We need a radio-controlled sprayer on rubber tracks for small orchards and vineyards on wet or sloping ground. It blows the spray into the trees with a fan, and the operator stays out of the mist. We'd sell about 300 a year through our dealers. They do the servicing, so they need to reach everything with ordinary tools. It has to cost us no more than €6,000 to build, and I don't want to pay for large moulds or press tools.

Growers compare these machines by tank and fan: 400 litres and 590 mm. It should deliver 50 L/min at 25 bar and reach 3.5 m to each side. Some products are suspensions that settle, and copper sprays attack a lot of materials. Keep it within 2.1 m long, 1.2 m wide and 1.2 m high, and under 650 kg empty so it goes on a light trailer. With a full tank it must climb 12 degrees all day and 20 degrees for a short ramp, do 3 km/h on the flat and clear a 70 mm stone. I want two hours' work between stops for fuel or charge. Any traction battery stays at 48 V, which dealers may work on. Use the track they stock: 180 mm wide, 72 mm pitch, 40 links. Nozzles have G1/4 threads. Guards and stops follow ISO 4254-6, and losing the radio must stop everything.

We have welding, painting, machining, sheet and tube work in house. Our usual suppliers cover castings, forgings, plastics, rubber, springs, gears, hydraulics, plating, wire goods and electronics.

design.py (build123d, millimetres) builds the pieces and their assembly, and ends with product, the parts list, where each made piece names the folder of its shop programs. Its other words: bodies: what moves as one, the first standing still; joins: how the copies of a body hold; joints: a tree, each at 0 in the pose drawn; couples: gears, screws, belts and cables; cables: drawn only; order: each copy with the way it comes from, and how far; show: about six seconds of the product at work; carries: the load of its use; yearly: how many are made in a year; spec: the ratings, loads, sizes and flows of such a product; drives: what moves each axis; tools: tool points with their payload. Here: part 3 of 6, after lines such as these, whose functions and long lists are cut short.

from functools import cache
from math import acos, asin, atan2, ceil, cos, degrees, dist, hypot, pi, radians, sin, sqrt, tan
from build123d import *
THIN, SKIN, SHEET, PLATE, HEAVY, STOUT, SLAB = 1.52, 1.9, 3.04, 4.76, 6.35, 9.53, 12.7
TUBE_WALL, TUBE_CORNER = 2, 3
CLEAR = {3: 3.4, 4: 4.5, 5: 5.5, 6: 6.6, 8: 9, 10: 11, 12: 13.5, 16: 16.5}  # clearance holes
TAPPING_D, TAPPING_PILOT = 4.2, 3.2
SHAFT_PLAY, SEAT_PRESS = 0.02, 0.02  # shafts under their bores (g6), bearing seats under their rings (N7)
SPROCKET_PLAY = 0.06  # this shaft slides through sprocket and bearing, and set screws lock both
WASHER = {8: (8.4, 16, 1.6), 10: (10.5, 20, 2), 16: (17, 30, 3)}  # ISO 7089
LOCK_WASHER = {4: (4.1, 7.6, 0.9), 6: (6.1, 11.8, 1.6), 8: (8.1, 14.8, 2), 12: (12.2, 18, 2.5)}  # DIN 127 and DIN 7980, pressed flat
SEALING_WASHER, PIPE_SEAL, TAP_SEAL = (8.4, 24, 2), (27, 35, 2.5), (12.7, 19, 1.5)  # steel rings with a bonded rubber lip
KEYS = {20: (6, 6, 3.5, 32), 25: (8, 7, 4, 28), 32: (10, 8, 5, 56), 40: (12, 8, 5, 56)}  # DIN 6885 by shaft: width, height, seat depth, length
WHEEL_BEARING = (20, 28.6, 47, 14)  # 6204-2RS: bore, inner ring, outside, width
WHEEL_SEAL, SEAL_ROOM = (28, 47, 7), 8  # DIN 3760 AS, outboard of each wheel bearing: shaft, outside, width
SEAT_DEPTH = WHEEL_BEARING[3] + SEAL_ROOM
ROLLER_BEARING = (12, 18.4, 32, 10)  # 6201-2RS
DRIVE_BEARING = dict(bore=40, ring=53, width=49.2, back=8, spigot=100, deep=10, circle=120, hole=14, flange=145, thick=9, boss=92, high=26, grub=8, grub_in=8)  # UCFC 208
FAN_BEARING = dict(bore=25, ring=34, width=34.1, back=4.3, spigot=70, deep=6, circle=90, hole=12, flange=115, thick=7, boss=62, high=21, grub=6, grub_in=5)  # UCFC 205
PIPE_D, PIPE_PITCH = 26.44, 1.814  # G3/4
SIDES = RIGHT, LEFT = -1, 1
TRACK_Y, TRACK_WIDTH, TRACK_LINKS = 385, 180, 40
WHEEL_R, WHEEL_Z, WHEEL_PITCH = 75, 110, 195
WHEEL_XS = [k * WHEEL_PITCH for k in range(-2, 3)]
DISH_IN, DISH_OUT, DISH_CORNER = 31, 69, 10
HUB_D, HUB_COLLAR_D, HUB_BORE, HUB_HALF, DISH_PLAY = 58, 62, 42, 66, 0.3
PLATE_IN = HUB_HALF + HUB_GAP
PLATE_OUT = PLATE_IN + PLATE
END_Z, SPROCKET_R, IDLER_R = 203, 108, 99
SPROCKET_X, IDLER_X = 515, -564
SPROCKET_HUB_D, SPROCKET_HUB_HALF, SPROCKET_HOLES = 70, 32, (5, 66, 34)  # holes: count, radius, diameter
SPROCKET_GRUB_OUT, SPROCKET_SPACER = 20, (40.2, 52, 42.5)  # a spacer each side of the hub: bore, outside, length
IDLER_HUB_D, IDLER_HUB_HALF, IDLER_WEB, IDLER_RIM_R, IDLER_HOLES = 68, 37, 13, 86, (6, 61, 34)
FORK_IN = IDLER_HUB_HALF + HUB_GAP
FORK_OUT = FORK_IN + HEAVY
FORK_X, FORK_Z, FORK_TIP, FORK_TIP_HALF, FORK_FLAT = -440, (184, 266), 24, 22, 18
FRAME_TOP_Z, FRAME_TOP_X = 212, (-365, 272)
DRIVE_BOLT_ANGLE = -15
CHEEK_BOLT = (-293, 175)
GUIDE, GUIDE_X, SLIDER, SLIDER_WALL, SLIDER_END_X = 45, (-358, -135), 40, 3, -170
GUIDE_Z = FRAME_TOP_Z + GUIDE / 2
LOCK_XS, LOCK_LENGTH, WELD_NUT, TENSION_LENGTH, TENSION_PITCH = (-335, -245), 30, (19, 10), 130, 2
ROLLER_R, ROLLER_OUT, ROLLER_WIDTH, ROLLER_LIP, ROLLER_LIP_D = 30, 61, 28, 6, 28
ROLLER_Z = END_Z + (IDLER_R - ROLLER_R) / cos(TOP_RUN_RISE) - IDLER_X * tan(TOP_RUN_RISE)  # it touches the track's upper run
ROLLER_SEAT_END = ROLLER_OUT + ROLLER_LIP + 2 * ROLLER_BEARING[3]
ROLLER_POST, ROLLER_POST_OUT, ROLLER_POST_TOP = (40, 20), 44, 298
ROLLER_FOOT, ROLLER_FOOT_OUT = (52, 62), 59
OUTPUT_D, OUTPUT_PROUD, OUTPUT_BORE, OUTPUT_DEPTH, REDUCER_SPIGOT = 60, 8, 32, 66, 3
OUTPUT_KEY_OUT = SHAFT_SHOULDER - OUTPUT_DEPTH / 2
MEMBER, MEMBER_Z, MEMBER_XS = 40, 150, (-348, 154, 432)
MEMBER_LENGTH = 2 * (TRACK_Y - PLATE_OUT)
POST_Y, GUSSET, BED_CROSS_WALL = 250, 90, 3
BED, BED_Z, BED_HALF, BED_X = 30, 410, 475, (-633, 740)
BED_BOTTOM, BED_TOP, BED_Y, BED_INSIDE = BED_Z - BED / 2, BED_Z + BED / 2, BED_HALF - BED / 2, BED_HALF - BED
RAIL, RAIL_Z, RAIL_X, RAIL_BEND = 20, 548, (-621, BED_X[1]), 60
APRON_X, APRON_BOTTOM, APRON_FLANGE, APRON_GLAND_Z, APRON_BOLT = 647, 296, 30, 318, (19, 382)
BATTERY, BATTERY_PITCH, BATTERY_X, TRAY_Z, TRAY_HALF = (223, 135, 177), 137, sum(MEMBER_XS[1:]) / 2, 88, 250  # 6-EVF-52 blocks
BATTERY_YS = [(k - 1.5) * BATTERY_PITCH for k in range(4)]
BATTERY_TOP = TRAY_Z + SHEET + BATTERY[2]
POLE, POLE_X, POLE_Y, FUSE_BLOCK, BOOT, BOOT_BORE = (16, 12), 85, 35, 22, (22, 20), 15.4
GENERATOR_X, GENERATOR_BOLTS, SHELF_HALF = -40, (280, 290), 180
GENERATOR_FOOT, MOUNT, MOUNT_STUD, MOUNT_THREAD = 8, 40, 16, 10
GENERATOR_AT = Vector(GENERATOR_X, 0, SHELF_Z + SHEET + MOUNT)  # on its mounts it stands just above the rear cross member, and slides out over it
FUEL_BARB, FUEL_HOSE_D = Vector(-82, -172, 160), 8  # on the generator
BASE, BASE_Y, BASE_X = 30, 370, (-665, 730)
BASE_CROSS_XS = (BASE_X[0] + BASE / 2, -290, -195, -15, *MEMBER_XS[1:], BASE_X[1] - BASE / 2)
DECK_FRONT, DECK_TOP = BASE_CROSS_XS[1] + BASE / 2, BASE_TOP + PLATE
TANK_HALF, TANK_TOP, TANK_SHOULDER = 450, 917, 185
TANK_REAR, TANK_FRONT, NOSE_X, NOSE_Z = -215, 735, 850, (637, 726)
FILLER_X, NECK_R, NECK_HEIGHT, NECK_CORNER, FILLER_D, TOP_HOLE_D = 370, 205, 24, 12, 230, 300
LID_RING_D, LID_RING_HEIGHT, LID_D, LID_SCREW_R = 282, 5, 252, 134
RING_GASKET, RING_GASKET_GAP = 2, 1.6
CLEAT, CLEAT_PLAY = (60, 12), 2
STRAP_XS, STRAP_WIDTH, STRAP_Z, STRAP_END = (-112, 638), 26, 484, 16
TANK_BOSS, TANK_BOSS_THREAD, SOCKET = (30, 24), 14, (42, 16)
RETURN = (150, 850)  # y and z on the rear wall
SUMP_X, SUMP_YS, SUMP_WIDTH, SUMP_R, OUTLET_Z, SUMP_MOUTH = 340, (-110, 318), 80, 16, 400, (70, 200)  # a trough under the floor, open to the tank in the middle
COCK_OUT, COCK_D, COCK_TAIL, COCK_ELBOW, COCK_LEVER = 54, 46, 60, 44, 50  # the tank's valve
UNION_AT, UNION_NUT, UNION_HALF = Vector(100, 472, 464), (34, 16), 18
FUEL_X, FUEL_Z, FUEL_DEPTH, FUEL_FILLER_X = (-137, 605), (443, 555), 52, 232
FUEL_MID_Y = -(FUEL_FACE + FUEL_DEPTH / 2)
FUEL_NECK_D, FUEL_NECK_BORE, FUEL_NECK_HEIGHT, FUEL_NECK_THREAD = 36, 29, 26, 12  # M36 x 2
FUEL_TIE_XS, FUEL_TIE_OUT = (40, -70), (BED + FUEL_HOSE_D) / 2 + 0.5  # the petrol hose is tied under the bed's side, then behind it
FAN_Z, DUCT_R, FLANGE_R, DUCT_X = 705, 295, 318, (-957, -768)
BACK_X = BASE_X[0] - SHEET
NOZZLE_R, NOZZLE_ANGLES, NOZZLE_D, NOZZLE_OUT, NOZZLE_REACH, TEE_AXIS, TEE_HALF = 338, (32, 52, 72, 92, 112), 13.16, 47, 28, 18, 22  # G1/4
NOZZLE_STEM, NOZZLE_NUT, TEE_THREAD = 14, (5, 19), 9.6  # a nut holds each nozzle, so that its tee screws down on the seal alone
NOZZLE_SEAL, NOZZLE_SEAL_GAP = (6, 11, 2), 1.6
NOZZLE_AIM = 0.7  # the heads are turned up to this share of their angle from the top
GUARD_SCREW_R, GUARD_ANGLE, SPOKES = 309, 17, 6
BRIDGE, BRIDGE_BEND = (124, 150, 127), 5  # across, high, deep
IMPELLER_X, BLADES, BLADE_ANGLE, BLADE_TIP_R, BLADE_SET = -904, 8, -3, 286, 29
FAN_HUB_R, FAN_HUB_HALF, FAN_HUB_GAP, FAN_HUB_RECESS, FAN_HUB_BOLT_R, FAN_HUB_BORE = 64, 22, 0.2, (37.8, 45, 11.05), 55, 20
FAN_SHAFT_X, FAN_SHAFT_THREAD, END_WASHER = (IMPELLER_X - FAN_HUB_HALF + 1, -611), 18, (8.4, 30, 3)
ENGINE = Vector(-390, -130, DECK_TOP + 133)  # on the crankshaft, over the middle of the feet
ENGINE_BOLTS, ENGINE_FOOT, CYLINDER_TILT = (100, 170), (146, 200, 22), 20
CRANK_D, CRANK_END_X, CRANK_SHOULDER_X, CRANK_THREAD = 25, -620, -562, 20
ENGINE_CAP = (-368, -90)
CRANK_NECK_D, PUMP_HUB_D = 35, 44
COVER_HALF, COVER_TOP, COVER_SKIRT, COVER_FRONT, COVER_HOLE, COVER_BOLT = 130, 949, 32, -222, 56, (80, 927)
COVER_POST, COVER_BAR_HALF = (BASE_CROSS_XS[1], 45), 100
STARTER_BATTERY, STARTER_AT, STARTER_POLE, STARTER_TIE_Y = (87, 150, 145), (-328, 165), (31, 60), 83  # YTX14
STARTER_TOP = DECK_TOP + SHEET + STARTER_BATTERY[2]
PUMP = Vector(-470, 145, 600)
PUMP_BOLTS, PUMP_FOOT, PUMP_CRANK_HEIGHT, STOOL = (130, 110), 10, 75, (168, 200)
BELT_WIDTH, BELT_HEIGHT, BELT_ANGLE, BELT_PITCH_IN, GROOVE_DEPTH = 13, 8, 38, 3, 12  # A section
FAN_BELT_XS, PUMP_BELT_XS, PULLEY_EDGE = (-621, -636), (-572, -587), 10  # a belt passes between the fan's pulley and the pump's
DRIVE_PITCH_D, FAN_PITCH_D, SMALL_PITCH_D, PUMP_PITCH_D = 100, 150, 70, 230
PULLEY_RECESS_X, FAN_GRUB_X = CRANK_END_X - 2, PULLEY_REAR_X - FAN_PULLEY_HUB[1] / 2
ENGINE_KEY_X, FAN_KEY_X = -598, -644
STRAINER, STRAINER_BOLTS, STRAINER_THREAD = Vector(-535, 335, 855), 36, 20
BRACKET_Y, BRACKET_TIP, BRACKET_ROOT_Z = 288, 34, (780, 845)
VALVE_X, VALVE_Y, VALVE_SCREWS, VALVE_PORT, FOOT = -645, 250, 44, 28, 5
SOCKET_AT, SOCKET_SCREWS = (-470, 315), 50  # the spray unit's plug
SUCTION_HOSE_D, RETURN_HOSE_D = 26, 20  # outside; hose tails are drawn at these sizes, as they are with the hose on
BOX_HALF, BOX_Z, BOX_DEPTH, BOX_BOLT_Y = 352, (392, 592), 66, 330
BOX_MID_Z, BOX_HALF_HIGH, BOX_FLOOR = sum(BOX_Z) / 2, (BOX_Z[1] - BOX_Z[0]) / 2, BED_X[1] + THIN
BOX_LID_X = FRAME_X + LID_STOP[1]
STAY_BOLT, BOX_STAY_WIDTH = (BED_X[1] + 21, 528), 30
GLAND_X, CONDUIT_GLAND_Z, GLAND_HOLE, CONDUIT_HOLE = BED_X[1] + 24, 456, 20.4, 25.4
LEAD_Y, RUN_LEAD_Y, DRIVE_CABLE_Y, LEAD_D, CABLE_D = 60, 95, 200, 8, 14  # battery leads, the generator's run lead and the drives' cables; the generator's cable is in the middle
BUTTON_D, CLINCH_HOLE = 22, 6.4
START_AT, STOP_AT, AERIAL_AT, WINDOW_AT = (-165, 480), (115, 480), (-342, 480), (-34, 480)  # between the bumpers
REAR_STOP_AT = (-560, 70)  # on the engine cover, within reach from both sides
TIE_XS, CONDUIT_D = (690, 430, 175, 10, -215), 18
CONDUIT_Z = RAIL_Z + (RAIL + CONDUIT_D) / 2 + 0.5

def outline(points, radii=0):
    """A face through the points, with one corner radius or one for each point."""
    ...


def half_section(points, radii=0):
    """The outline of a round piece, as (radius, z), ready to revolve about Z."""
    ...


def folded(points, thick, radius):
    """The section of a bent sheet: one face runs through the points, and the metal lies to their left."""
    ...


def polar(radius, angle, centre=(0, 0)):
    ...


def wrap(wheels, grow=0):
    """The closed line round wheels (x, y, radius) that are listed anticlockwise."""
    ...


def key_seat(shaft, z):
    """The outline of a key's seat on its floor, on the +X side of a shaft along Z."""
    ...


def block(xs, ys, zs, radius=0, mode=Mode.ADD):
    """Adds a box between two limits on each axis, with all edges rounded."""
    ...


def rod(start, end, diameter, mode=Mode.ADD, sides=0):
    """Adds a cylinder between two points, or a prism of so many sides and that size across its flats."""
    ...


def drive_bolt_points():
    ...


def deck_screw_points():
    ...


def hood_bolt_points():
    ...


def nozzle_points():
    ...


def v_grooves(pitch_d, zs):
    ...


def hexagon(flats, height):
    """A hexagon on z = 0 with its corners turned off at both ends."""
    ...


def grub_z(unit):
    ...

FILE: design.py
def make_button(head):
    with BuildPart() as button:
        rod((0, 0, -22), (0, 0, 0), BUTTON_D)
        rod((0, 0, 0), (0, 0, 3), BUTTON_D + 6)
        rod((0, 0, 3), (0, 0, head / 4), BUTTON_D - 6)
        rod((0, 0, head / 4), (0, 0, head / 2), head)
        fillet(button.edges().sort_by(Axis.Z)[-1], head / 8)
    return button.part


def make_aerial():
    with BuildPart() as aerial:
        rod((0, 0, -8), (0, 0, 0), 5)
        rod((0, 0, 0), (0, 0, 14), 10)
        rod((0, 0, 14), (0, 0, 112), 3)
    return aerial.part


def make_gland(thread, cable):
    with BuildPart() as gland:
        rod((0, 0, -9), (0, 0, 0), thread)
        rod((0, 0, 0), (0, 0, 5), thread + 4, sides=6)
        rod((0, 0, 5), (0, 0, 18), thread + 2)
        Hole(cable / 2 + 0.1)
    return gland.part


def make_vent():
    with BuildPart() as vent:
        rod((0, 0, -9), (0, 0, 0), 25)
        rod((0, 0, 0), (0, 0, 8), 29, sides=6)
    return vent.part


def make_harness_socket():
    with BuildPart() as socket:
        with BuildSketch():
            RectangleRounded(20, SOCKET_SCREWS + 14, 4)
            with GridLocations(0, SOCKET_SCREWS, 1, 2):
                Circle(CLEAR[4] / 2, mode=Mode.SUBTRACT)
        extrude(amount=FOOT)
        block((-30, 30), (-17, 17), (0, 32), 4)
    return socket.part


def cable_tie(tube, offset, diameter):
    """Round a square tube and the line that lies on it toward +Y, with the tube's middle at the origin."""
    half, band = tube / 2, 1.2
    corner, line = half - TUBE_CORNER, (0, offset, diameter / 2 + 0.3)
    wheels = [(corner, -corner, TUBE_CORNER), (corner, corner, TUBE_CORNER), line, (-corner, corner, TUBE_CORNER), (-corner, -corner, TUBE_CORNER)]
    with BuildPart() as tie:
        extrude(Face(wrap(wheels, band), [wrap(wheels)]), 2.4, both=True)
        block((half - 6, half + 1), (-half - 7, -half - band / 2), (-4, 4))
    return tie.part


def make_cable_tie():
    return cable_tie(RAIL, CONDUIT_Z - RAIL_Z, CONDUIT_D)


def make_hose_tie():
    """Two keep the petrol hose off the track."""
    return cable_tie(BED, FUEL_TIE_OUT, FUEL_HOSE_D)


# ================================================================ engine, drawn about its crankshaft with the machine's directions

CYLINDER = Plane((-25, 0, 0), x_dir=(1, 0, 0), z_dir=(0, -cos(radians(CYLINDER_TILT)), sin(radians(CYLINDER_TILT))))
CASE_X, FIN_SPAN, FIN_PITCH, FIN_SIZE, HEAD_TOP = (-120, 62), (108, 225), 9, (130, 124), 246
ROCKER_OUTLINE = ((-34, 54), (34, 54), (52, 10), (44, -36), (16, -56), (-16, -56), (-44, -36), (-52, 10))
CASE_BOSSES, PLUG_CAP = ((-92, 8), (-90, 40), (-80, -64)), [CYLINDER.from_local_coords(point) for point in ((15, 60, 226), (15, 68, 272))]
MUFFLER, AIR_BOX, ENGINE_TANK = ((-180, -36), (-282, -130), (146, 280)), ((45, 162), (-270, -132), (170, 279)), ((-118, 128), (-112, 135), (176, 306))


@cache
def make_engine_block():
    long, wide, thick = ENGINE_FOOT
    foot = DECK_TOP - ENGINE.Z
    case = [(-64, foot + thick), (62, foot + thick), (68, -72), (112, -30), (100, 85), (30, 120), (-88, 100), (-92, -30)]
    with BuildPart() as engine:
        with BuildSketch(Plane.XY.offset(foot)):
            RectangleRounded(long, wide, 8)
            with GridLocations(*ENGINE_BOLTS, 2, 2):
                Circle(CLEAR[10] / 2, mode=Mode.SUBTRACT)
        extrude(amount=thick)
        extrude(Plane.YZ.offset(CASE_X[0]) * outline(case, 22), CASE_X[1] - CASE_X[0], dir=(1, 0, 0))
        for y, z in case:  # bosses and bolts of the crankcase cover
            rod((CASE_X[0] - 3, 0.94 * y, 0.94 * z), (CASE_X[0] + 40, 0.94 * y, 0.94 * z), 22)
            rod((CASE_X[0] - 9, 0.94 * y, 0.94 * z), (CASE_X[0], 0.94 * y, 0.94 * z), 12, sides=6)
            rod((CASE_X[0], 0, 0), (CASE_X[0], 0.9 * y, 0.9 * z), 7)  # a rib to each
        for y, z in CASE_BOSSES:
            rod((CASE_X[0] - 5, y, z), (CASE_X[0] + 26, y, z), 20)
            rod((CASE_X[0] - 5, y, z), (CASE_X[0] + 8, y, z), 8, Mode.SUBTRACT)
        rod((CASE_X[0] - 15, 0, 0), (CASE_X[0], 0, 0), 76)
        rod((-85, -60, -88), (-72, -95, -66), 28)  # oil filler
        rod((0, -wide / 2 - 7, foot + thick / 2), (0, 0, foot + thick / 2), 15, sides=6)  # drain plug
        with BuildSketch(CYLINDER.offset(60)):
            RectangleRounded(FIN_SIZE[0] - 30, FIN_SIZE[1] - 30, 20)
        extrude(amount=HEAD_TOP - 60)
        with BuildSketch(*(CYLINDER.offset(z) for z in range(*FIN_SPAN, FIN_PITCH))):
            RectangleRounded(*FIN_SIZE, 16)
        extrude(amount=3)
        with BuildSketch(CYLINDER.offset(FIN_SPAN[1])):
            RectangleRounded(FIN_SIZE[0] - 12, FIN_SIZE[1] - 6, 18)
        extrude(amount=HEAD_TOP - FIN_SPAN[1])
        rod((CASE_X[0] - 20, 0, 0), (CASE_X[1] + 1, 0, 0), CRANK_NECK_D + 0.1, Mode.SUBTRACT)
        rod((-70, 0, 0), (30, 0, 0), 124, Mode.SUBTRACT)
    return engine.part


def make_crankshaft():
    """Drawn along Z, which is the machine's x, with the key's seat toward +X."""
    end, shoulder = CRANK_END_X - ENGINE.X, CRANK_SHOULDER_X - ENGINE.X
    with BuildPart() as crank:
        rod((0, 0, end), (0, 0, shoulder), CRANK_D - SHAFT_PLAY)
        rod((0, 0, end), (0, 0, end + CRANK_THREAD), 8, Mode.SUBTRACT)
        rod((0, 0, shoulder), (0, 0, CASE_X[1] + 10), CRANK_NECK_D)
        rod((0, 0, -69.9), (0, 0, 29.9), 120)  # webs
        rod((0, 0, CASE_X[1] + 10), (0, 0, CASE_X[1] + 45), 210)  # flywheel
        extrude(key_seat(CRANK_D, ENGINE_KEY_X - ENGINE.X), 10, mode=Mode.SUBTRACT)
    return crank.part


def make_rocker_cover():
    with BuildPart() as cover:
        extrude(CYLINDER.offset(HEAD_TOP) * outline(ROCKER_OUTLINE, 12), 8, dir=CYLINDER.z_dir)
        loft([CYLINDER.offset(HEAD_TOP + z) * outline([(x * k, y * k) for x, y in ROCKER_OUTLINE], 12 * k) for z, k in ((8, 0.92), (34, 0.84), (42, 0.7))], ruled=True)
        with Locations(CYLINDER.offset(HEAD_TOP + 38)):
            Cone(11, 19, 10, mode=Mode.SUBTRACT)
        rod(CYLINDER.offset(HEAD_TOP + 30).origin, CYLINDER.offset(HEAD_TOP + 41).origin, 11, sides=6)
    return cover.part


def make_muffler():
    (rear, front), (right, left), (low, high) = MUFFLER
    outlet = Vector(front - 42, right, high - 58)
    with BuildPart() as muffler:
        with BuildSketch(Plane.XY.offset(low)):
            with Locations(((rear + front) / 2, (left + right) / 2)):
                RectangleRounded(front - rear, left - right, 22)
        extrude(amount=high - low)
        chamfer(muffler.faces().sort_by(Axis.Z)[-1].edges(), 20, 12)
        with BuildSketch(Plane.YZ.offset(rear)):  # the heat shield's slots and screws
            with Locations(*((y, z) for y in (right + 48, left - 48) for z in (*range(high - 32, high - 84, -14), low + 18))):
                SlotOverall(48, 5)
            with Locations((right + 48, low + 42), (left - 48, low + 42)):
                Circle(10)
                Circle(4, mode=Mode.SUBTRACT)
        extrude(amount=4, mode=Mode.SUBTRACT)
        with BuildSketch(Plane.XZ.offset(-right)):
            with Locations(*((rear + 48, z) for z in range(high - 32, low + 34, -14))):
                SlotOverall(26, 5)
            with Locations((rear + 58, low + 30), (front - 38, low + 30)):
                SlotOverall(26, 5)
            with Locations(((rear + front) / 2 + 10, low + 16)):
                SlotOverall(76, 5)
        extrude(amount=-4, mode=Mode.SUBTRACT)
        rod(outlet + (0, 6, 0), outlet - (0, 20, 0), 48)  # the deflector opens to the rear
        block((outlet.X - 32, outlet.X), (right - 20, right + 1), (outlet.Z - 23.9, outlet.Z + 23.9))
        block((outlet.X - 32, outlet.X), (right - 18, right - 1), (outlet.Z - 22, outlet.Z + 22), mode=Mode.SUBTRACT)
        for x, z in ((-22, -29), (-22, 29), (29, 0)):
            rod(outlet + (x, 6, z), outlet + (x, -6, z), 9, sides=6)
        rod((-116, -178, low + 1), (-116, -178, 70), 48)  # exhaust elbow
        with Locations((-116, -178, 70)):
            Sphere(25)
        rod((-116, -178, 70), (-70, -178, 70), 40)
        with BuildSketch(Plane.YZ.offset(-98)):  # its flange and nuts
            with Locations((-178, 70)):
                SlotOverall(78, 34)
        extrude(amount=8)
        for y in (-208, -148):
            rod((-108, y, 70), (-98, y, 70), 12, sides=6)
        rod((-83, -236, low - 8), (-83, -236, low), 12, sides=6)
        add(make_engine_block(), mode=Mode.SUBTRACT)
    return muffler.part


def make_air_cleaner():
    (rear, front), (right, left), (low, high) = AIR_BOX
    with BuildPart() as cleaner:
        with BuildSketch(Plane.XY.offset(low)):
            with Locations(((rear + front) / 2, (left + right) / 2)):
                RectangleRounded(front - rear, left - right, 20)
        extrude(amount=high - low)
        fillet(cleaner.faces().sort_by(Axis.Z)[-1].edges(), 16)
        rod(((rear + front) / 2, (left + right) / 2, high), ((rear + front) / 2, (left + right) / 2, high + 12), 28, sides=8)
        block((rear + 6, front - 2), (right + 4, left - 4), (low - 24, low + 4), 3)
        block((front - 52, front - 2), (right + 2, right + 74), (62, low - 10), 5)
        rod((front - 34, right + 6, 118), (front - 34, right, 118), 18, Mode.SUBTRACT)
        rod((front - 34, right + 6, 118), (front - 34, right + 3, 118), 9, sides=6)
    return cleaner.part


def make_choke_lever():
    x, y, z = AIR_BOX[0][1] - 12, AIR_BOX[1][0] + 2, 90
    with BuildPart() as lever:
        rod((x, y, z), (x, y - 10, z), 10)
        block((x - 16, x + 18), (y - 18, y - 8), (z - 7, z + 7), 4)
    return lever.part


def make_head_shield():
    """Leads the cooling air round the underside of the cylinder head."""
    side, under = FIN_SIZE[0] / 2, -FIN_SIZE[1] / 2
    with BuildPart() as shield:
        extrude(CYLINDER.offset(170) * folded([(side - 6, under), (-side, under), (-side, under + 28)], 1.2, 12), 64, dir=CYLINDER.z_dir)
        rod(CYLINDER.from_local_coords((36, under - 1, 198)), CYLINDER.from_local_coords((36, under - 7, 198)), 10, sides=6)
    return shield.part


def make_plug_cap():
    with BuildPart() as cap:
        rod(*PLUG_CAP, 16)
        add(make_engine_block(), mode=Mode.SUBTRACT)
    return cap.part


def make_starter_handle():
    x = CASE_X[1] + 86
    with BuildPart() as handle:
        rod((x, -80, 0), (x, -132, 0), 14)
        block((x - 8, x + 8), (-144, -124), (-56, 22), 5)
        block((x - 10, x + 10), (-154, -122), (-64, -48), 4)
        rod((x - 12, 0, 0), (x + 12, 0, 0), 170, Mode.SUBTRACT)
    return handle.part


def make_carburettor():
    x, y, z = 82, -232, 84
    with BuildPart() as carburettor:
        rod((30, y + 12, z), (AIR_BOX[0][1] - 52, y + 12, z), 26)
        block((x - 22, x + 24), (y - 18, y + 22), (z - 18, z + 20), 4)
        rod((x, y, z - 16), (x, y, z - 54), 42)
        rod((x, y, z - 54), (x, y, z - 64), 12, sides=6)
        rod((x - 8, y - 6, z + 18), (x - 8, y - 6, z + 34), 10)
        rod((x + 10, y - 24, z), (x + 10, y, z), 14)
        rod((x, y, z - 20), (x, y, z - 26), 48)  # the float bowl's rim
        rod((x - 10, y - 23, z + 8), (x - 10, y, z + 8), 8, sides=6)
        add(make_engine_block(), mode=Mode.SUBTRACT)
        add(make_air_cleaner(), mode=Mode.SUBTRACT)
    return carburettor.part.solids().sort_by(SortBy.VOLUME)[-1]


def make_engine_cowl():
    start = CASE_X[1]
    with BuildPart() as cowl:
        rod((start + 12, 0, 2), (start + 68, 0, 2), 262)
        fillet(cowl.edges().sort_by(Axis.X)[-1], 18)
        rod((start, 0, 0), (start + 12, 0, 0), 200)
        rod((start + 68, 0, 0), (start + 100, 0, 0), 170)  # pull starter
        with BuildSketch(Plane.YZ.offset(start + 100)):
            with PolarLocations(62, 16):
                SlotOverall(30, 8)
        extrude(amount=-4, mode=Mode.SUBTRACT)
        block((start - 4, start + 50), (-190, -60), (-10, 100), 14)  # air duct to the fins
        rod((start - 110, 138, 20), (start + 20, 138, 20), 64)  # starter motor
        rod((start - 6, 0, 0), (start + 9, 0, 0), 40, Mode.SUBTRACT)
        rod((start + 9, 0, 0), (start + 47, 0, 0), 214, Mode.SUBTRACT)
        add(make_engine_block(), mode=Mode.SUBTRACT)
    return cowl.part

def make_engine_tank():
    x, y = ENGINE_CAP[0] - ENGINE.X, ENGINE_CAP[1] - ENGINE.Y
    with BuildPart() as tank:
        block(*ENGINE_TANK, 28)
        rod((x, y, ENGINE_TANK[2][1] - 5), (x, y, COVER_TOP + 6 - ENGINE.Z), 26)
        for leg in (-80, 30):
            block((leg, leg + 20), (-10, 60), (90, ENGINE_TANK[2][0] + 5))
        add(make_engine_block(), mode=Mode.SUBTRACT)
    return tank.part


def make_engine_cap():
    with BuildPart() as cap:
        with Locations((ENGINE_CAP[0] - ENGINE.X, ENGINE_CAP[1] - ENGINE.Y, COVER_TOP + 14 - ENGINE.Z)):
            Cylinder(25, 16)
        fillet(cap.edges().sort_by(Axis.Z)[-1], 4)
    return cap.part


def make_dipstick():
    start, way = Vector(-72, -95, -66), Vector(13, -35, 22).normalized()
    with BuildPart() as dipstick:
        rod(start, start + way * 8, 28)
        with Locations(Plane(start + way * 14, z_dir=way)):
            Box(24, 7, 16)
        add(make_engine_block(), mode=Mode.SUBTRACT)
    return dipstick.part


def make_throttle_servo():
    with BuildPart() as servo:
        block((-116, -84), (-84, -44), (98, 150), 3)
        add(make_engine_block(), mode=Mode.SUBTRACT)
    return servo.part


# ================================================================ pump, drawn about its crank with the machine's directions

HEAD_Y, DELIVERY, SUCTION = 135, (162, 15), (184, -23)  # the head's face; y and z of its two manifolds
CHAMBER_X, REGULATOR_X, GAUGE_X, COCK_XS, COCK_TIP, COCK_STEM = 28, 80, -80, (-48, 48), 222, (195, 32)
SUCTION_BARB, OVERFLOW_BARB = (Vector(112, 226, -14), Vector(-0.75, 0.1, 0.65)), Vector(122, DELIVERY[0], 55)


@cache
def make_pump_case():
    with BuildPart() as case:
        with BuildSketch(Plane.XY.offset(-PUMP_CRANK_HEIGHT)):
            RectangleRounded(PUMP_BOLTS[1] + 30, PUMP_BOLTS[0] + 30, 8)
            with GridLocations(PUMP_BOLTS[1], PUMP_BOLTS[0], 2, 2):
                Circle(CLEAR[10] / 2, mode=Mode.SUBTRACT)
        extrude(amount=PUMP_FOOT)
        block((-38, 38), (-50, 50), (PUMP_FOOT - PUMP_CRANK_HEIGHT, -30))
        block((-72, 72), (-50, 50), (-42, 52), 20)
        block((-66, 66), (30, HEAD_Y + 6), (-26, 34), 6)
        block((-70, 70), (HEAD_Y, HEAD_Y + 10), (-40, 40), mode=Mode.SUBTRACT)
        block((-54, 54), (92, 126), (18, 40), mode=Mode.SUBTRACT)  # window over the plungers
        rod((-84, 0, 0), (84, 0, 0), 58)
        rod((30, -22, 48), (30, -22, 64), 26)  # oil cap
        rod((-90, 0, 0), (70, 0, 0), 22.1, Mode.SUBTRACT)
        rod((-55, 0, 0), (55, 0, 0), 62, Mode.SUBTRACT)
    return case.part


def make_pump_crank():
    """With its spoked pulley; drawn along Z, which is the machine's x"""
    grooves, rim = [x - PUMP.X for x in PUMP_BELT_XS], PUMP_PITCH_D / 2 + BELT_PITCH_IN
    z, low, high, hub = sum(grooves) / 2, min(grooves) - PULLEY_EDGE, max(grooves) + PULLEY_EDGE, PUMP_HUB_D / 2
    with BuildPart() as crank:
        revolve(half_section([(0, low), (hub, low), (hub, z - 4), (rim - 20, z - 4), (rim - 18, low), (rim, low), *v_grooves(PUMP_PITCH_D, grooves), (rim, high), (rim - 18, high), (rim - 20, z + 4),
                              (hub, z + 4), (hub, high + 6), (11, high + 6), (11, -54.9), (29, -54.9), (29, 54.9), (11, 54.9), (11, 68), (0, 68)]), Axis.Z)
        with PolarLocations(60, 5):
            Hole(28, 2 * abs(z))
        rod((0, 0, -54.9), (0, 0, 54.9), 58)
    return crank.part


@cache
def make_pump_head():
    (upper_y, upper_z), (lower_y, lower_z) = DELIVERY, SUCTION
    with BuildPart() as head:
        block((-66, 66), (HEAD_Y, upper_y + 8), (-38, 30), 5)
        rod((-102, upper_y, upper_z), (REGULATOR_X + 14, upper_y, upper_z), 34)
        rod((-120, upper_y, upper_z), (-100, upper_y, upper_z), 36, sides=6)
        rod((-121, upper_y, upper_z), (-112, upper_y, upper_z), 22, Mode.SUBTRACT)
        block((-62, 48), (lower_y - 20, lower_y + 18), (lower_z - 18, lower_z + 17), 9)
        rod((46, lower_y, lower_z), (68, lower_y, lower_z), 36, sides=6)
        rod((-45, lower_y, lower_z), (-45, lower_y + 26, lower_z), 13, sides=6)
        for x in (-40, 0, 40):  # grease cups
            rod((x, HEAD_Y + 8, 28), (x, HEAD_Y + 8, 42), 15)
        for x in COCK_XS:
            rod((x, upper_y, upper_z), (x, COCK_TIP, upper_z), 15)
            rod((x, upper_y + 22, upper_z), (x, upper_y + 44, upper_z), 20, sides=6)
            rod((x, COCK_STEM[0], upper_z), (x, *COCK_STEM), 9)
        with Locations((CHAMBER_X, upper_y, 44)):
            Cone(14, 30, 26)
        rod((REGULATOR_X, upper_y, upper_z), (REGULATOR_X, upper_y, 70), 27)
        rod((REGULATOR_X, upper_y, OVERFLOW_BARB.Z), OVERFLOW_BARB, RETURN_HOSE_D)
        rod((GAUGE_X, upper_y, upper_z), (GAUGE_X, upper_y, 36), 12)
    return head.part


def make_air_chamber():
    with BuildPart() as chamber:
        rod((CHAMBER_X, DELIVERY[0], 57), (CHAMBER_X, DELIVERY[0], 146), 62)
        fillet(chamber.edges().sort_by(Axis.Z)[-1], 20)
    return chamber.part


def make_regulator():
    with BuildPart() as regulator:
        rod((REGULATOR_X, DELIVERY[0], 70), (REGULATOR_X, DELIVERY[0], 122), 21)
        rod((REGULATOR_X, DELIVERY[0], 122), (REGULATOR_X, DELIVERY[0], 146), 9)
    return regulator.part


def make_regulator_knob():
    with BuildPart() as knob:
        with BuildSketch(Plane((REGULATOR_X, DELIVERY[0], 146))):
            Circle(16)
            with PolarLocations(15, 5):
                Circle(7)
        extrude(amount=15)
    return knob.part


def make_cock_lever():
    with BuildPart() as lever:
        with BuildSketch():
            Circle(7)
            SlotCenterPoint((0, 11), (0, 0), 9)
        extrude(amount=5)
    return lever.part


def make_gauge():
    with BuildPart() as gauge:
        rod((GAUGE_X, DELIVERY[0] - 8, 57), (GAUGE_X, DELIVERY[0] + 22, 57), 44)
        rod((GAUGE_X, DELIVERY[0] + 19, 57), (GAUGE_X, DELIVERY[0] + 23, 57), 37, Mode.SUBTRACT)
        with BuildSketch(Plane((GAUGE_X, DELIVERY[0] + 19, 57), x_dir=(0, 0, 1), z_dir=(0, 1, 0))):
            with PolarLocations(15.5, 11, -135, 270, endpoint=True):
                Rectangle(4, 0.8)
        extrude(amount=-0.3, mode=Mode.SUBTRACT)
        rod((GAUGE_X - 8, DELIVERY[0] + 19, 49), (GAUGE_X + 10, DELIVERY[0] + 19, 67), 2)
        add(make_pump_head(), mode=Mode.SUBTRACT)
    return gauge.part


def make_suction_elbow():
    corner, (barb, way) = Vector(116, *SUCTION), SUCTION_BARB
    with BuildPart() as elbow:
        rod((68, *SUCTION), corner, 26)
        rod(corner, barb, 26)
        with Locations(corner, barb):
            Sphere(15)
        rod(barb, barb + way * 24, 26)
    return elbow.part


# ================================================================ strainer, valves, nozzles and tank fittings

STRAINER_BARBS = ((Vector(84, 0, 0), Vector(0.25, 0.1, -0.96)), (Vector(-72, 8, 0), Vector(0.3, 0.5, -0.81)))  # inlet, outlet: corner and direction
BARB_LENGTH, CLIP_BACK = 40, 6


def make_strainer_head():
    back = BRACKET_Y + HEAVY - STRAINER.Y
    with BuildPart() as head:
        rod((0, 0, -36), (0, 0, 22), 60)
        fillet(head.edges().sort_by(Axis.Z)[-1], 6)
        block((-28, 28), (back, -10), (-12, 12))
        for x in (-STRAINER_BOLTS / 2, STRAINER_BOLTS / 2):
            rod((x, back, 0), (x, back + STRAINER_THREAD, 0), 8, Mode.SUBTRACT)
        for corner, way in STRAINER_BARBS:
            side = 1 if corner.X > 0 else -1
            rod((0, 0, 0), corner, 28)
            with BuildSketch(Plane.YZ.offset(side * 44)):  # ribbed union nut
                Circle(20)
                with PolarLocations(20, 10):
                    Rectangle(6, 4)
            extrude(amount=10, both=True)
            with Locations(corner):
                Sphere(15)
            rod(corner, corner + way * BARB_LENGTH, 26)
    return head.part


def make_strainer_bowl():
    with BuildPart() as bowl:
        revolve(half_section([(0, -131), (30, -131), (32, -60), (36, -60), (36, -36), (29, -36), (27, -127), (0, -127)], [0, 6, 0, 2, 2, 0, 0, 0]), Axis.Z)
        with BuildSketch(Plane.XY.offset(-58)):  # grip ribs on the collar
            with PolarLocations(36, 18):
                Rectangle(3, 3)
        extrude(amount=20)
    return bowl.part


def make_strainer_screen():
    with BuildPart() as screen:
        revolve(half_section([(17, -127), (19, -127), (19, -36), (17, -36)]), Axis.Z)
        with BuildSketch(Plane.XY.offset(-127)):  # its cage
            with PolarLocations(19.5, 4):
                Rectangle(3, 3)
        extrude(amount=127 - 36)
        for z in (-104, -80):
            revolve(half_section([(18, z), (21.5, z), (21.5, z + 3), (18, z + 3)]), Axis.Z)
    return screen.part


def make_spray_valve():
    """The inlet points to +X; of the two side outlets the inner one is plugged"""
    with BuildPart() as valve:
        with BuildSketch():
            RectangleRounded(26, VALVE_SCREWS + 14, 4)
            with GridLocations(0, VALVE_SCREWS, 1, 2):
                Circle(CLEAR[4] / 2, mode=Mode.SUBTRACT)
        extrude(amount=FOOT)
        block((-15, 15), (-15, 15), (0, 44), 3)
        rod((0, 0, VALVE_PORT), (20, 0, VALVE_PORT), 16)
        rod((0, -16, VALVE_PORT), (0, 16, VALVE_PORT), 16)
        rod((0, 0, 44), (0, 0, 82), 30)  # coil
    return valve.part


def make_nozzle():
    """A two-headed rollover body; it stands on the back plate at z = 0, and its working head points to +X."""
    with BuildPart() as body:
        rod((0, 0, -SHEET - NOZZLE_STEM), (0, 0, 30), NOZZLE_D)
        rod((0, 0, 0), (0, 0, 7), 19, sides=6)
        rod((0, 0, 19), (0, 0, 30), 17, sides=6)
        rod((0, 0, 30), (0, 0, 35), 25)
        rod((0, 0, 35), (0, 0, NOZZLE_OUT + 12), 20)
        fillet(body.edges().sort_by(Axis.Z)[-1], 5)
        rod((0, 0, NOZZLE_OUT + 12), (0, 0, NOZZLE_OUT + 17), 9, sides=6)
        rod((-NOZZLE_REACH + 8, 0, NOZZLE_OUT), (NOZZLE_REACH, 0, NOZZLE_OUT), 14)
        rod((-NOZZLE_REACH, 0, NOZZLE_OUT), (-NOZZLE_REACH + 10, 0, NOZZLE_OUT), 17, sides=6)
        rod((0, 0, -SHEET - NOZZLE_STEM), (0, 0, NOZZLE_OUT + 2), 6, Mode.SUBTRACT)
        rod((0, 0, NOZZLE_OUT), (NOZZLE_REACH, 0, NOZZLE_OUT), 4, Mode.SUBTRACT)
    return body.part


def make_nozzle_cap():
    with BuildPart() as cap:
        rod((NOZZLE_REACH, 0, NOZZLE_OUT), (NOZZLE_REACH + 8, 0, NOZZLE_OUT), 19, sides=6)
        rod((NOZZLE_REACH + 8, 0, NOZZLE_OUT), (NOZZLE_REACH + 14, 0, NOZZLE_OUT), 17)
        rod((NOZZLE_REACH + 12, 0, NOZZLE_OUT), (NOZZLE_REACH + 14, 0, NOZZLE_OUT), 10, Mode.SUBTRACT)
        rod((NOZZLE_REACH, 0, NOZZLE_OUT), (NOZZLE_REACH + 14, 0, NOZZLE_OUT), 1.5, Mode.SUBTRACT)
    return cap.part


def manifold_fitting(ends):
    """Screws onto a nozzle's stem from the engine side; its hose tails lie along Y"""
    with BuildPart() as fitting:
        rod((0, 0, 0), (0, 0, 10), 19, sides=6)
        rod((0, 0, 10), (0, 0, TEE_AXIS + 9), 16)
        rod((0, ends[0] * TEE_HALF, TEE_AXIS), (0, ends[1] * TEE_HALF, TEE_AXIS), 15)
        rod((0, 0, 0), (0, 0, TEE_THREAD), NOZZLE_D, Mode.SUBTRACT)
        rod((0, 0, 0), (0, 0, TEE_AXIS + 2), 6, Mode.SUBTRACT)
        rod((0, ends[0] * TEE_HALF, TEE_AXIS), (0, ends[1] * TEE_HALF, TEE_AXIS), 7, Mode.SUBTRACT)
    return fitting.part


def make_nozzle_tee():
    return manifold_fitting((-1, 1))


def make_nozzle_elbow():
    return manifold_fitting((0, 1))


ELBOW_OUT, ELBOW_TAIL, PIPE_THREAD = 20, 62, 16


def make_tank_elbow():
    """Its G3/4 thread points to -Z, its hose tail to +X."""
    with BuildPart() as elbow:
        rod((0, 0, -PIPE_THREAD), (0, 0, ELBOW_OUT), PIPE_D)
        rod((0, 0, 0), (0, 0, 4), 32, sides=6)
        with Locations((0, 0, ELBOW_OUT)):
            Sphere(14.5)
        rod((0, 0, ELBOW_OUT), (ELBOW_TAIL, 0, ELBOW_OUT), RETURN_HOSE_D)
        rod((0, 0, ELBOW_OUT), (18, 0, ELBOW_OUT), 24)
        rod((18, 0, ELBOW_OUT), (30, 0, ELBOW_OUT), 27, sides=6)
        rod((0, 0, -PIPE_THREAD), (0, 0, ELBOW_OUT + 4), 18, Mode.SUBTRACT)
        rod((0, 0, ELBOW_OUT), (ELBOW_TAIL, 0, ELBOW_OUT), 14, Mode.SUBTRACT)
    return elbow.part


def make_tank_valve():
    """Its G3/4 union points to -Z, the suction tail to +X; the drain tail on the other side turns toward -Z"""
    centre, corner = Vector(0, 0, COCK_OUT), Vector(-COCK_ELBOW, 0, COCK_OUT)
    with BuildPart() as valve:
        rod((0, 0, -PIPE_THREAD + 1), centre, PIPE_D)
        rod((0, 0, 0), (0, 0, 6), 32, sides=6)
        rod((0, 0, 9), (0, 0, 27), 42, sides=12)
        with Locations(centre):
            Box(COCK_D + 8, COCK_D, COCK_D)
        fillet(valve.edges().filter_by(Axis.X).filter_by(lambda edge: edge.length > COCK_D), 12)
        rod(corner, centre + (COCK_TAIL, 0, 0), SUCTION_HOSE_D)
        with Locations(corner):
            Sphere(14.5)
        rod(corner, corner - (0, 0, BARB_LENGTH), SUCTION_HOSE_D)
        for start, end, diameter in (((0, 0, -PIPE_THREAD), centre, 20), (corner - (4, 0, 0), centre + (COCK_TAIL, 0, 0), 19), (corner, corner - (0, 0, BARB_LENGTH), 18)):
            rod(start, end, diameter, Mode.SUBTRACT)
        rod(centre - (0, 0, 16), centre + (0, 0, 16), 34, Mode.SUBTRACT)
        rod(centre, centre + (0, 0, COCK_D), 10, Mode.SUBTRACT)
    return valve.part


def make_valve_lever():
    """With the L-bored ball, drawn as a plug: to the rear it feeds the pump, down it shuts the tank, forward it drains it"""
    centre, top = Vector(0, 0, COCK_OUT), COCK_OUT + COCK_D / 2
    with BuildPart() as lever:
        rod(centre - (0, 0, 16), centre + (0, 0, 16), 34)
        rod(centre, (0, 0, top + 2), 10)
        with BuildSketch(Plane.XY.offset(top + 1)):
            SlotCenterPoint((COCK_LEVER / 2 - 8, 0), (0, 0), 16)
        extrude(amount=7)
        rod(centre - (0, 0, 16), centre + (0, 0, 4), 20, Mode.SUBTRACT)
        rod(centre, centre + (20, 0, 0), 19, Mode.SUBTRACT)
    return lever.part


def make_hose_union():
    with BuildPart() as union:
        add(Pos(0, 0, -UNION_NUT[1] / 2) * hexagon(*UNION_NUT))
        rod((0, 0, -UNION_HALF), (0, 0, UNION_HALF), SUCTION_HOSE_D + 3)
        Hole(SUCTION_HOSE_D / 2)
    return union.part


def make_lid_ring():
    with BuildPart() as ring:
        revolve(half_section([(104, LID_RING_HEIGHT), (LID_RING_D / 2, LID_RING_HEIGHT), (LID_RING_D / 2, 0), (FILLER_D / 2 - 1, 0), (FILLER_D / 2 - 1, -24), (98, -24), (98, -20), (104, -20)]), Axis.Z)
        with PolarLocations(LID_SCREW_R, 6):
            Hole(CLEAR[4] / 2)
    return ring.part


def make_ring_gasket():
    with BuildPart() as gasket:  # its holes hug the screws
        with BuildSketch():
            Circle(LID_RING_D / 2)
            Circle(FILLER_D / 2, mode=Mode.SUBTRACT)
            with PolarLocations(LID_SCREW_R, 6):
                Circle(TAPPING_D / 2 + 0.05, mode=Mode.SUBTRACT)
        extrude(amount=RING_GASKET)
    return gasket.part


def make_filler_basket():
    with BuildPart() as basket:
        revolve(half_section([(0, -170), (80, -170), (96, -20), (103, -20), (103, -17), (94, -17), (78, -168), (0, -168)]), Axis.Z)
    return basket.part


def make_tank_lid():
    top = LID_RING_HEIGHT + 8
    with BuildPart() as lid:
        revolve(half_section([(0, top), (LID_D / 2, top), (LID_D / 2, LID_RING_HEIGHT), (104, LID_RING_HEIGHT), (104, -14), (100, -14), (100, top - 4), (0, top - 4)], [0, 4, 0, 0, 0, 0, 0, 0]), Axis.Z)
        for start in (-104, 50):  # two arched grips, hollow from the side
            with BuildSketch(Plane.YZ.offset(start)):
                with BuildLine():
                    ThreePointArc((-62, top - 1), (0, top + 28), (62, top - 1))
                    Line((62, top - 1), (-62, top - 1))
                make_face()
            extrude(amount=54)
        for side in SIDES:
            block(sorted((side * 92, side * 105)), (-34, 34), (top + 3, top + 16), mode=Mode.SUBTRACT)
    return lid.part


def make_breather():
    with BuildPart() as breather:
        rod((0, 0, LID_RING_HEIGHT + 8), (0, 0, LID_RING_HEIGHT + 28), 84)
        fillet(breather.edges().sort_by(Axis.Z)[-1], 6)
    return breather.part


def make_fuel_cap():
    """Its inner face rests on the neck at z = 0."""
    with BuildPart() as cap:
        with BuildSketch(Plane.XY.offset(-FUEL_NECK_THREAD + 2)):
            Circle(28)
            with PolarLocations(31, 8):
                Circle(6, mode=Mode.SUBTRACT)
        extrude(amount=FUEL_NECK_THREAD + 4)
        rod((0, 0, -FUEL_NECK_THREAD), (0, 0, 0), FUEL_NECK_D, Mode.SUBTRACT)
    return cap.part


def make_fuel_tap():
    """Its M12 thread points to -Z, the hose tail to -X and the lever, on the +Y side, to +X."""
    with BuildPart() as tap:
        rod((0, 0, -11), (0, 0, 0), 12)
        rod((0, 0, 0), (0, 0, 5), 17, sides=6)
        rod((0, 0, 5), (0, 0, 12), 12)
        rod((0, -9, 14), (0, 12, 14), 19)
        rod((0, 0, 14), (-24, 0, 14), 8)
        rod((0, 15, 14), (22, 15, 18), 5)
        rod((0, 10, 14), (0, 18, 14), 8)
    return tap.part


# ================================================================ where the copies stand; lists run right side first, then left

UP, DOWN, FORWARD, BACK, TO_LEFT, TO_RIGHT = (0, 0, 1), (0, 0, -1), (1, 0, 0), (-1, 0, 0), (0, 1, 0), (0, -1, 0)


def at(x, y, z, axis=UP, x_way=None):
    """A place whose own Z points along axis."""
    return Plane((x, y, z), x_dir=x_way or (TO_LEFT if axis[0] else FORWARD), z_dir=axis).location


def outward(side):
    return 0, side, 0


def on_track(side, x, out, z, way=1):
    """A place so far outward from a track's middle, with its own Z pointing out (1) or in (-1)."""
    return at(x, side * (TRACK_Y + out), z, outward(side * way))


def side_view(y):
    """For pieces that are drawn in the machine's side view."""
    return at(0, y, 0, TO_RIGHT)


def on_fan(x, across=0, up=0, axis=FORWARD):
    return at(x, across, FAN_Z + up, axis)


def on_panel(x, y, z, axis=FORWARD):
    return at(x, y, z, axis)


def keyed(shaft_place, shaft, z):
    return shaft_place * at(shaft / 2 - KEYS[shaft][2], 0, z, FORWARD, UP)


def grub(hub_place, radius, z, length):
    """A set screw whose tip stands at that radius, on the +X side of a hub."""
    return hub_place * at(radius + length, 0, z, FORWARD)


def key_top(shaft):
    return shaft / 2 - KEYS[shaft][2] + KEYS[shaft][1]


WHEELS = [(side, x) for side in SIDES for x in WHEEL_XS]
ENDS = (1, -1)  # the outer and the inner end of an axle
SPROCKETS = [on_track(side, SPROCKET_X, 0, END_Z) for side in SIDES]
GEAR_MOTORS = [on_track(side, SPROCKET_X, -PLATE_OUT, END_Z) for side in SIDES]
DRIVE_BEARINGS = [on_track(side, SPROCKET_X, PLATE_OUT, END_Z) for side in SIDES]
FAN_BEARING_XS = (BACK_X, BACK_X - BRIDGE[2])
FAN_BEARINGS = [on_fan(x, axis=BACK) for x in FAN_BEARING_XS]
FAN_BOLT_POINTS = [polar(FAN_BEARING["circle"] / 2, 45 + 90 * k) for k in range(4)]
FAN_AXIS = on_fan(0) * Rot(0, 0, 90 + BLADE_ANGLE)  # the keys and one blade lie toward its X
IMPELLER = FAN_AXIS * Pos(0, 0, IMPELLER_X)
CRANK_AXIS = at(0, ENGINE.Y, ENGINE.Z, FORWARD, UP)
GUARD = on_fan(DUCT_X[0], axis=BACK)
SPOKE_PLACES = [GUARD * Rot(0, 0, -90 - GUARD_ANGLE - 360 * k / SPOKES) for k in range(SPOKES)]
NOZZLES = [on_fan(BACK_X, *polar(NOZZLE_R, 90 - side * angle), BACK) * Rot(0, 0, -90 + side * NOZZLE_AIM * angle) for side in SIDES for angle in NOZZLE_ANGLES]
TEES = [at(BASE_X[0] + NOZZLE_STEM + NOZZLE_SEAL_GAP - TEE_THREAD, y, FAN_Z + z, FORWARD, (0, y, z)) for y, z in nozzle_points()]
BOX = on_panel(BED_X[1], 0, BOX_MID_Z)
PANEL_X = BOX_LID_X + SKIN
FILLER = Pos(FILLER_X, 0, TANK_TOP + NECK_HEIGHT + RING_GASKET_GAP)
OUTLET_PLACE = at(SUMP_X, SUMP_YS[1] + SKIN + SOCKET[1], OUTLET_Z, TO_LEFT, BACK)
RETURN_PLACE = at(TANK_REAR, *RETURN, BACK, (0, 1, -0.5))
TANK_PORTS = [OUTLET_PLACE, RETURN_PLACE]
TANK_VALVE, RETURN_ELBOW = (place * Pos(0, 0, PIPE_SEAL[2]) for place in TANK_PORTS)
LUG_XS = (MEMBER_XS[0], MEMBER_XS[2])
FUEL_PORT = at(FUEL_FILLER_X, FUEL_MID_Y, FUEL_Z[0] - WELD_NUT[1], DOWN)
FUEL_TAP = FUEL_PORT * Pos(0, 0, TAP_SEAL[2])
BOX_GLANDS = [at(GLAND_X, y, BOX_Z[0], DOWN) for y in (-DRIVE_CABLE_Y, 0, DRIVE_CABLE_Y, -LEAD_Y, LEAD_Y, RUN_LEAD_Y)]  # three for cables, three for leads
APRON_GLANDS = [at(APRON_X, y, APRON_GLAND_Z, BACK) for y in (0, -LEAD_Y, LEAD_Y, RUN_LEAD_Y)]
WINDOW_PLACE, REAR_STOP = on_panel(PANEL_X, *WINDOW_AT), Pos(*REAR_STOP_AT, COVER_TOP)
END_PORTS = [at(GLAND_X, side * BOX_HALF, CONDUIT_GLAND_Z, outward(side)) for side in SIDES]
SHAFT_ENDS = [on_fan(IMPELLER_X - FAN_HUB_HALF, axis=BACK), at(PULLEY_RECESS_X, ENGINE.Y, ENGINE.Z, BACK)]
CLEAT_XS = (BASE_CROSS_XS[2] + (BASE + CLEAT[0]) / 2 + CLEAT_PLAY, BASE_CROSS_XS[-1] - (BASE + CLEAT[0]) / 2 - CLEAT_PLAY)
INLET_BARB, OUTLET_BARB = ((STRAINER + corner + way * BARB_LENGTH, way) for corner, way in STRAINER_BARBS)
PUMP_BARB = (PUMP + SUCTION_BARB[0] + SUCTION_BARB[1] * 24, SUCTION_BARB[1])
VALVE_BARB, DRAIN_BARB = ((TANK_VALVE * Pos(COCK_TAIL, 0, COCK_OUT)).position, Vector(BACK)), ((TANK_VALVE * Pos(-COCK_ELBOW, 0, COCK_OUT - BARB_LENGTH)).position, Vector(TO_RIGHT))
RETURN_BARB = ((RETURN_ELBOW * Pos(ELBOW_TAIL, 0, ELBOW_OUT)).position, Plane(RETURN_ELBOW).x_dir)
TAP_BARB, UNION_WAY = (FUEL_TAP * Pos(-24, 0, 14)).position, Vector(-1, 0.15, 0.3).normalized()


def behind(place, wall):
    """On the far side of a wall, facing the other way."""
    return place * at(0, 0, -wall, DOWN)


def locked(places, d):
    """The screws' heads, on spring washers that lie at those places."""
    return [place * Pos(0, 0, LOCK_WASHER[d][2]) for place in places]


def on_barb(tip, way, screw=TO_LEFT):
    """A hose clip, with its screw toward that side."""
    way = Vector(way).normalized()
    return Plane(tip - way * CLIP_BACK, x_dir=Vector(screw) - way * way.dot(Vector(screw)), z_dir=way).location


def grid(centre_x, centre_y, spans):
    return [(centre_x + i * spans[0] / 2, centre_y + k * spans[1] / 2) for i in (-1, 1) for k in (-1, 1)]


ENGINE_BOLT_POINTS, PUMP_BOLT_POINTS = grid(ENGINE.X, ENGINE.Y, ENGINE_BOLTS), grid(PUMP.X, PUMP.Y, PUMP_BOLTS[::-1])
WHEEL_BEARINGS = [on_track(side, x, end * (HUB_HALF - SEAT_DEPTH), WHEEL_Z, end) for side, x in WHEELS for end in ENDS]
IDLER_BEARINGS = [on_track(side, IDLER_X, end * (IDLER_HUB_HALF - SEAT_DEPTH), END_Z, end) for side in SIDES for end in ENDS]
ROLLER_BEARINGS = [on_track(side, 0, ROLLER_SEAT_END - k * ROLLER_BEARING[3], ROLLER_Z) for side in SIDES for k in (1, 2)]
REDUCER_SEATS = [on_track(side, x, -PLATE_IN, z) for side in SIDES for x, z in drive_bolt_points()]
END_SEATS = [place * Pos(0, 0, END_WASHER[2]) for place in SHAFT_ENDS]
BAR_SEATS = [Pos(COVER_POST[0], side * COVER_BOLT[0], COVER_TOP) for side in SIDES]
STRAINER_SEATS = [at(STRAINER.X + k * STRAINER_BOLTS / 2, BRACKET_Y, STRAINER.Z, TO_RIGHT) for k in (-1, 1)]
DECK_SEATS = [Pos(x, y, DECK_TOP + FOOT) for x, y in deck_screw_points()]
MOUNT_POINTS = grid(GENERATOR_X, 0, GENERATOR_BOLTS)
GENERATOR_SEATS = [Pos(x, y, GENERATOR_AT.Z + GENERATOR_FOOT) for x, y in MOUNT_POINTS]
POLES = [Vector(BATTERY_X + POLE_X, y + side * POLE_Y, BATTERY_TOP) for y in BATTERY_YS for side in SIDES]  # their feet; plus, then minus
STARTER_POLES = [Vector(STARTER_AT[0] + STARTER_POLE[0], STARTER_AT[1] + side * STARTER_POLE[1], STARTER_TOP) for side in SIDES]
HOOD_SEATS = [Pos(x, y, DECK_TOP + THIN) for x, y in hood_bolt_points()]
APRON_SEATS = [at(APRON_X + APRON_BOLT[0], side * BED_INSIDE, APRON_BOLT[1], outward(side)) for side in SIDES]
TANK_SEATS = [at(x, side * (TANK_HALF + SHEET), STRAP_Z, outward(side)) for side in SIDES for x in STRAP_XS]
BOX_SEATS = [on_panel(BOX_FLOOR, side * BOX_BOLT_Y, BED_Z) for side in SIDES]
STAY_SEATS = [at(STAY_BOLT[0], side * (BOX_HALF - THIN), STAY_BOLT[1], outward(-side)) for side in SIDES]
ENGINE_PARTS = ("Engine block", "Rocker cover", "Muffler", "Air cleaner", "Carburettor", "Engine cowl", "Engine tank", "Engine cap", "Dipstick", "Throttle servo",
                "Choke lever", "Head shield", "Plug cap", "Starter handle")
PUMP_PARTS = ("Pump case", "Pump head", "Air chamber", "Regulator", "Regulator knob", "Gauge", "Suction elbow")
GEAR_MOTOR_PARTS = ("Reducer case", "Reducer output", "Motor stator", "Motor rotor", "Motor brake")
STRAINER_PARTS = ("Strainer head", "Strainer bowl", "Strainer screen")
LID_PARTS = ("Lid ring", "Filler basket", "Tank lid", "Breather")

PLACES = {
    # side frames
    "Side plate": [side_view(side * (TRACK_Y + end * (PLATE_IN + PLATE / 2))) for side in SIDES for end in ENDS],
    "Frame top": [Pos(FRAME_TOP_X[0], side * TRACK_Y, FRAME_TOP_Z - PLATE) for side in SIDES],
    "Guide": [at(GUIDE_X[0], side * TRACK_Y, GUIDE_Z, FORWARD, outward(side)) for side in SIDES],
    "Guide end": [at(GUIDE_X[1], side * TRACK_Y, GUIDE_Z, FORWARD) for side in SIDES],
    "Guide nut": [on_track(side, x, GUIDE / 2, GUIDE_Z) for side in SIDES for x in LOCK_XS],
    "Roller foot": [Pos(0, side * (TRACK_Y + ROLLER_FOOT_OUT), FRAME_TOP_Z) for side in SIDES],
    "Roller post": [Pos(0, side * (TRACK_Y + ROLLER_POST_OUT), FRAME_TOP_Z + PLATE) for side in SIDES],
    "Roller pin": [on_track(side, 0, 0, ROLLER_Z) for side in SIDES],
    "Cheek": [side_view(side * (TRACK_Y + PLATE_OUT + PLATE / 2)) for side in SIDES],
    "Stay": [side_view(side * (TRACK_Y - PLATE_OUT - PLATE / 2)) for side in SIDES],
    "Cheek bolt": [on_track(side, CHEEK_BOLT[0], PLATE_OUT + PLATE, CHEEK_BOLT[1]) for side in SIDES],
    "Cheek nut": [on_track(side, CHEEK_BOLT[0], PLATE_IN, CHEEK_BOLT[1], -1) for side in SIDES],
    # road wheels
    "Wheel hub": [on_track(side, x, 0, WHEEL_Z) for side, x in WHEELS],
    "Wheel half": [on_track(side, x, end * DISH_IN, WHEEL_Z, end) for side, x in WHEELS for end in ENDS],
    "Wheel axle": [on_track(side, x, 0, WHEEL_Z) for side, x in WHEELS],
    "Wheel inner ring": WHEEL_BEARINGS + IDLER_BEARINGS,
    "Wheel outer ring": WHEEL_BEARINGS + IDLER_BEARINGS,
    "Sleeve": [place * Pos(0, 0, WHEEL_BEARING[3]) for place in WHEEL_BEARINGS + IDLER_BEARINGS],
    "Wheel seal": [place * Pos(0, 0, WHEEL_BEARING[3] + (SEAL_ROOM - WHEEL_SEAL[2]) / 2) for place in WHEEL_BEARINGS + IDLER_BEARINGS],
    "Wheel washer": [on_track(side, x, end * PLATE_OUT, WHEEL_Z, end) for side, x in WHEELS if x != WHEEL_XS[0] for end in ENDS],
    "Wheel nut": [on_track(side, x, end * (PLATE_OUT + (PLATE if x == WHEEL_XS[0] else WASHER[16][2])), WHEEL_Z, end) for side, x in WHEELS for end in ENDS],
    # idlers and their slides
    "Idler": [on_track(side, IDLER_X, 0, END_Z) for side in SIDES],
    "Idler axle": [on_track(side, IDLER_X, 0, END_Z) for side in SIDES],
    "Long sleeve": [on_track(side, IDLER_X, end * FORK_OUT, END_Z, end) for side in SIDES for end in ENDS],
    "Idler washer": [on_track(side, IDLER_X, end * (PLATE_OUT + PLATE), END_Z, end) for side in SIDES for end in ENDS],
    "Idler nut": [on_track(side, IDLER_X, end * (PLATE_OUT + PLATE + WASHER[16][2]), END_Z, end) for side in SIDES for end in ENDS],
    "Fork arm": [at(IDLER_X, side * (TRACK_Y + end * (FORK_IN + HEAVY / 2)), END_Z, TO_RIGHT) for side in SIDES for end in ENDS],
    "Fork back": [at(FORK_X, side * TRACK_Y, sum(FORK_Z) / 2, FORWARD) for side in SIDES],
    "Slider": [at(FORK_X, side * TRACK_Y, GUIDE_Z, FORWARD) for side in SIDES],
    "Slider plug": [at(SLIDER_END_X, side * TRACK_Y, GUIDE_Z, BACK) for side in SIDES],
    "Tension screw": [at(SLIDER_END_X + TENSION_LENGTH, side * TRACK_Y, GUIDE_Z, FORWARD) for side in SIDES],
    "Tension nut": [at(GUIDE_X[1] + SLAB, side * TRACK_Y, GUIDE_Z, FORWARD) for side in SIDES],
    "Lock bolt": [on_track(side, x, SLIDER / 2 + LOCK_LENGTH, GUIDE_Z) for side in SIDES for x in LOCK_XS],
    "Jam nut": [on_track(side, x, GUIDE / 2 + WELD_NUT[1], GUIDE_Z) for side in SIDES for x in LOCK_XS],
    # carrier rollers
    "Roller": [on_track(side, 0, ROLLER_OUT + ROLLER_WIDTH, ROLLER_Z, -1) for side in SIDES],
    "Roller inner ring": ROLLER_BEARINGS,
    "Roller outer ring": ROLLER_BEARINGS,
    "Roller nut": [on_track(side, 0, ROLLER_SEAT_END, ROLLER_Z) for side in SIDES],
    # track drives
    **{name: GEAR_MOTORS for name in GEAR_MOTOR_PARTS},
    "Reducer lock washer": REDUCER_SEATS,
    "Reducer screw": locked(REDUCER_SEATS, 12),
    "Sprocket": SPROCKETS,
    "Sprocket shaft": SPROCKETS,
    "Sprocket spacer": [on_track(side, SPROCKET_X, end * SPROCKET_HUB_HALF, END_Z, end) for side in SIDES for end in ENDS],

    "Sprocket key": [keyed(place, DRIVE_BEARING["bore"], 0) for place in SPROCKETS],
    "Output key": [keyed(place, OUTPUT_BORE, OUTPUT_KEY_OUT) for place in SPROCKETS],
    "Sprocket set screw": [grub(place, key_top(DRIVE_BEARING["bore"]), SPROCKET_GRUB_OUT, 12) for place in SPROCKETS],
    "Drive bearing housing": [place * Rot(0, 0, 180 * (side > 0) - side * (DRIVE_BOLT_ANGLE + 45)) for side, place in zip(SIDES, DRIVE_BEARINGS)],
    "Drive bearing insert": DRIVE_BEARINGS,
    "Drive bearing set screw": [grub(place, (DRIVE_BEARING["bore"] - SPROCKET_PLAY) / 2, grub_z(DRIVE_BEARING), 8) for place in DRIVE_BEARINGS],
    "Drive bearing bolt": [at(x, side * (TRACK_Y + PLATE_IN), z, outward(-side), (END_Z - z, 0, x - SPROCKET_X))  # a flat of each head lies against the spigot
                           for side in SIDES for x, z in drive_bolt_points()],
    "Drive bearing nut": [on_track(side, x, PLATE_OUT + DRIVE_BEARING["thick"], z) for side in SIDES for x, z in drive_bolt_points()],
    "Track": [side_view(side * TRACK_Y) for side in SIDES],
    # chassis and bed
    "Cross member": [at(x, -MEMBER_LENGTH / 2, MEMBER_Z, TO_LEFT, DOWN) for x in MEMBER_XS],
    "Post": [Pos(x, side * POST_Y, MEMBER_Z + MEMBER / 2) for side in SIDES for x in LUG_XS],
    "Gusset": [at(x, side * (POST_Y - MEMBER / 2), MEMBER_Z + MEMBER / 2, (-side, 0, 0), outward(-side)) for side in SIDES for x in LUG_XS],
    "Frame web": [at(x, side * (POST_Y + MEMBER / 2), MEMBER_Z + MEMBER / 2, (side, 0, 0), outward(side)) for side in SIDES for x in MEMBER_XS],
    "Bed side": [at(BED_X[0], side * BED_Y, BED_Z, FORWARD) for side in SIDES],
    "Bed cross": [at(x, -BED_INSIDE, BED_Z, TO_LEFT, UP) for x in (BED_X[0] + BED / 2, *MEMBER_XS)],
    "Bed front": [at(BED_X[1] - BED / 2, -BED_INSIDE, BED_Z, TO_LEFT)],
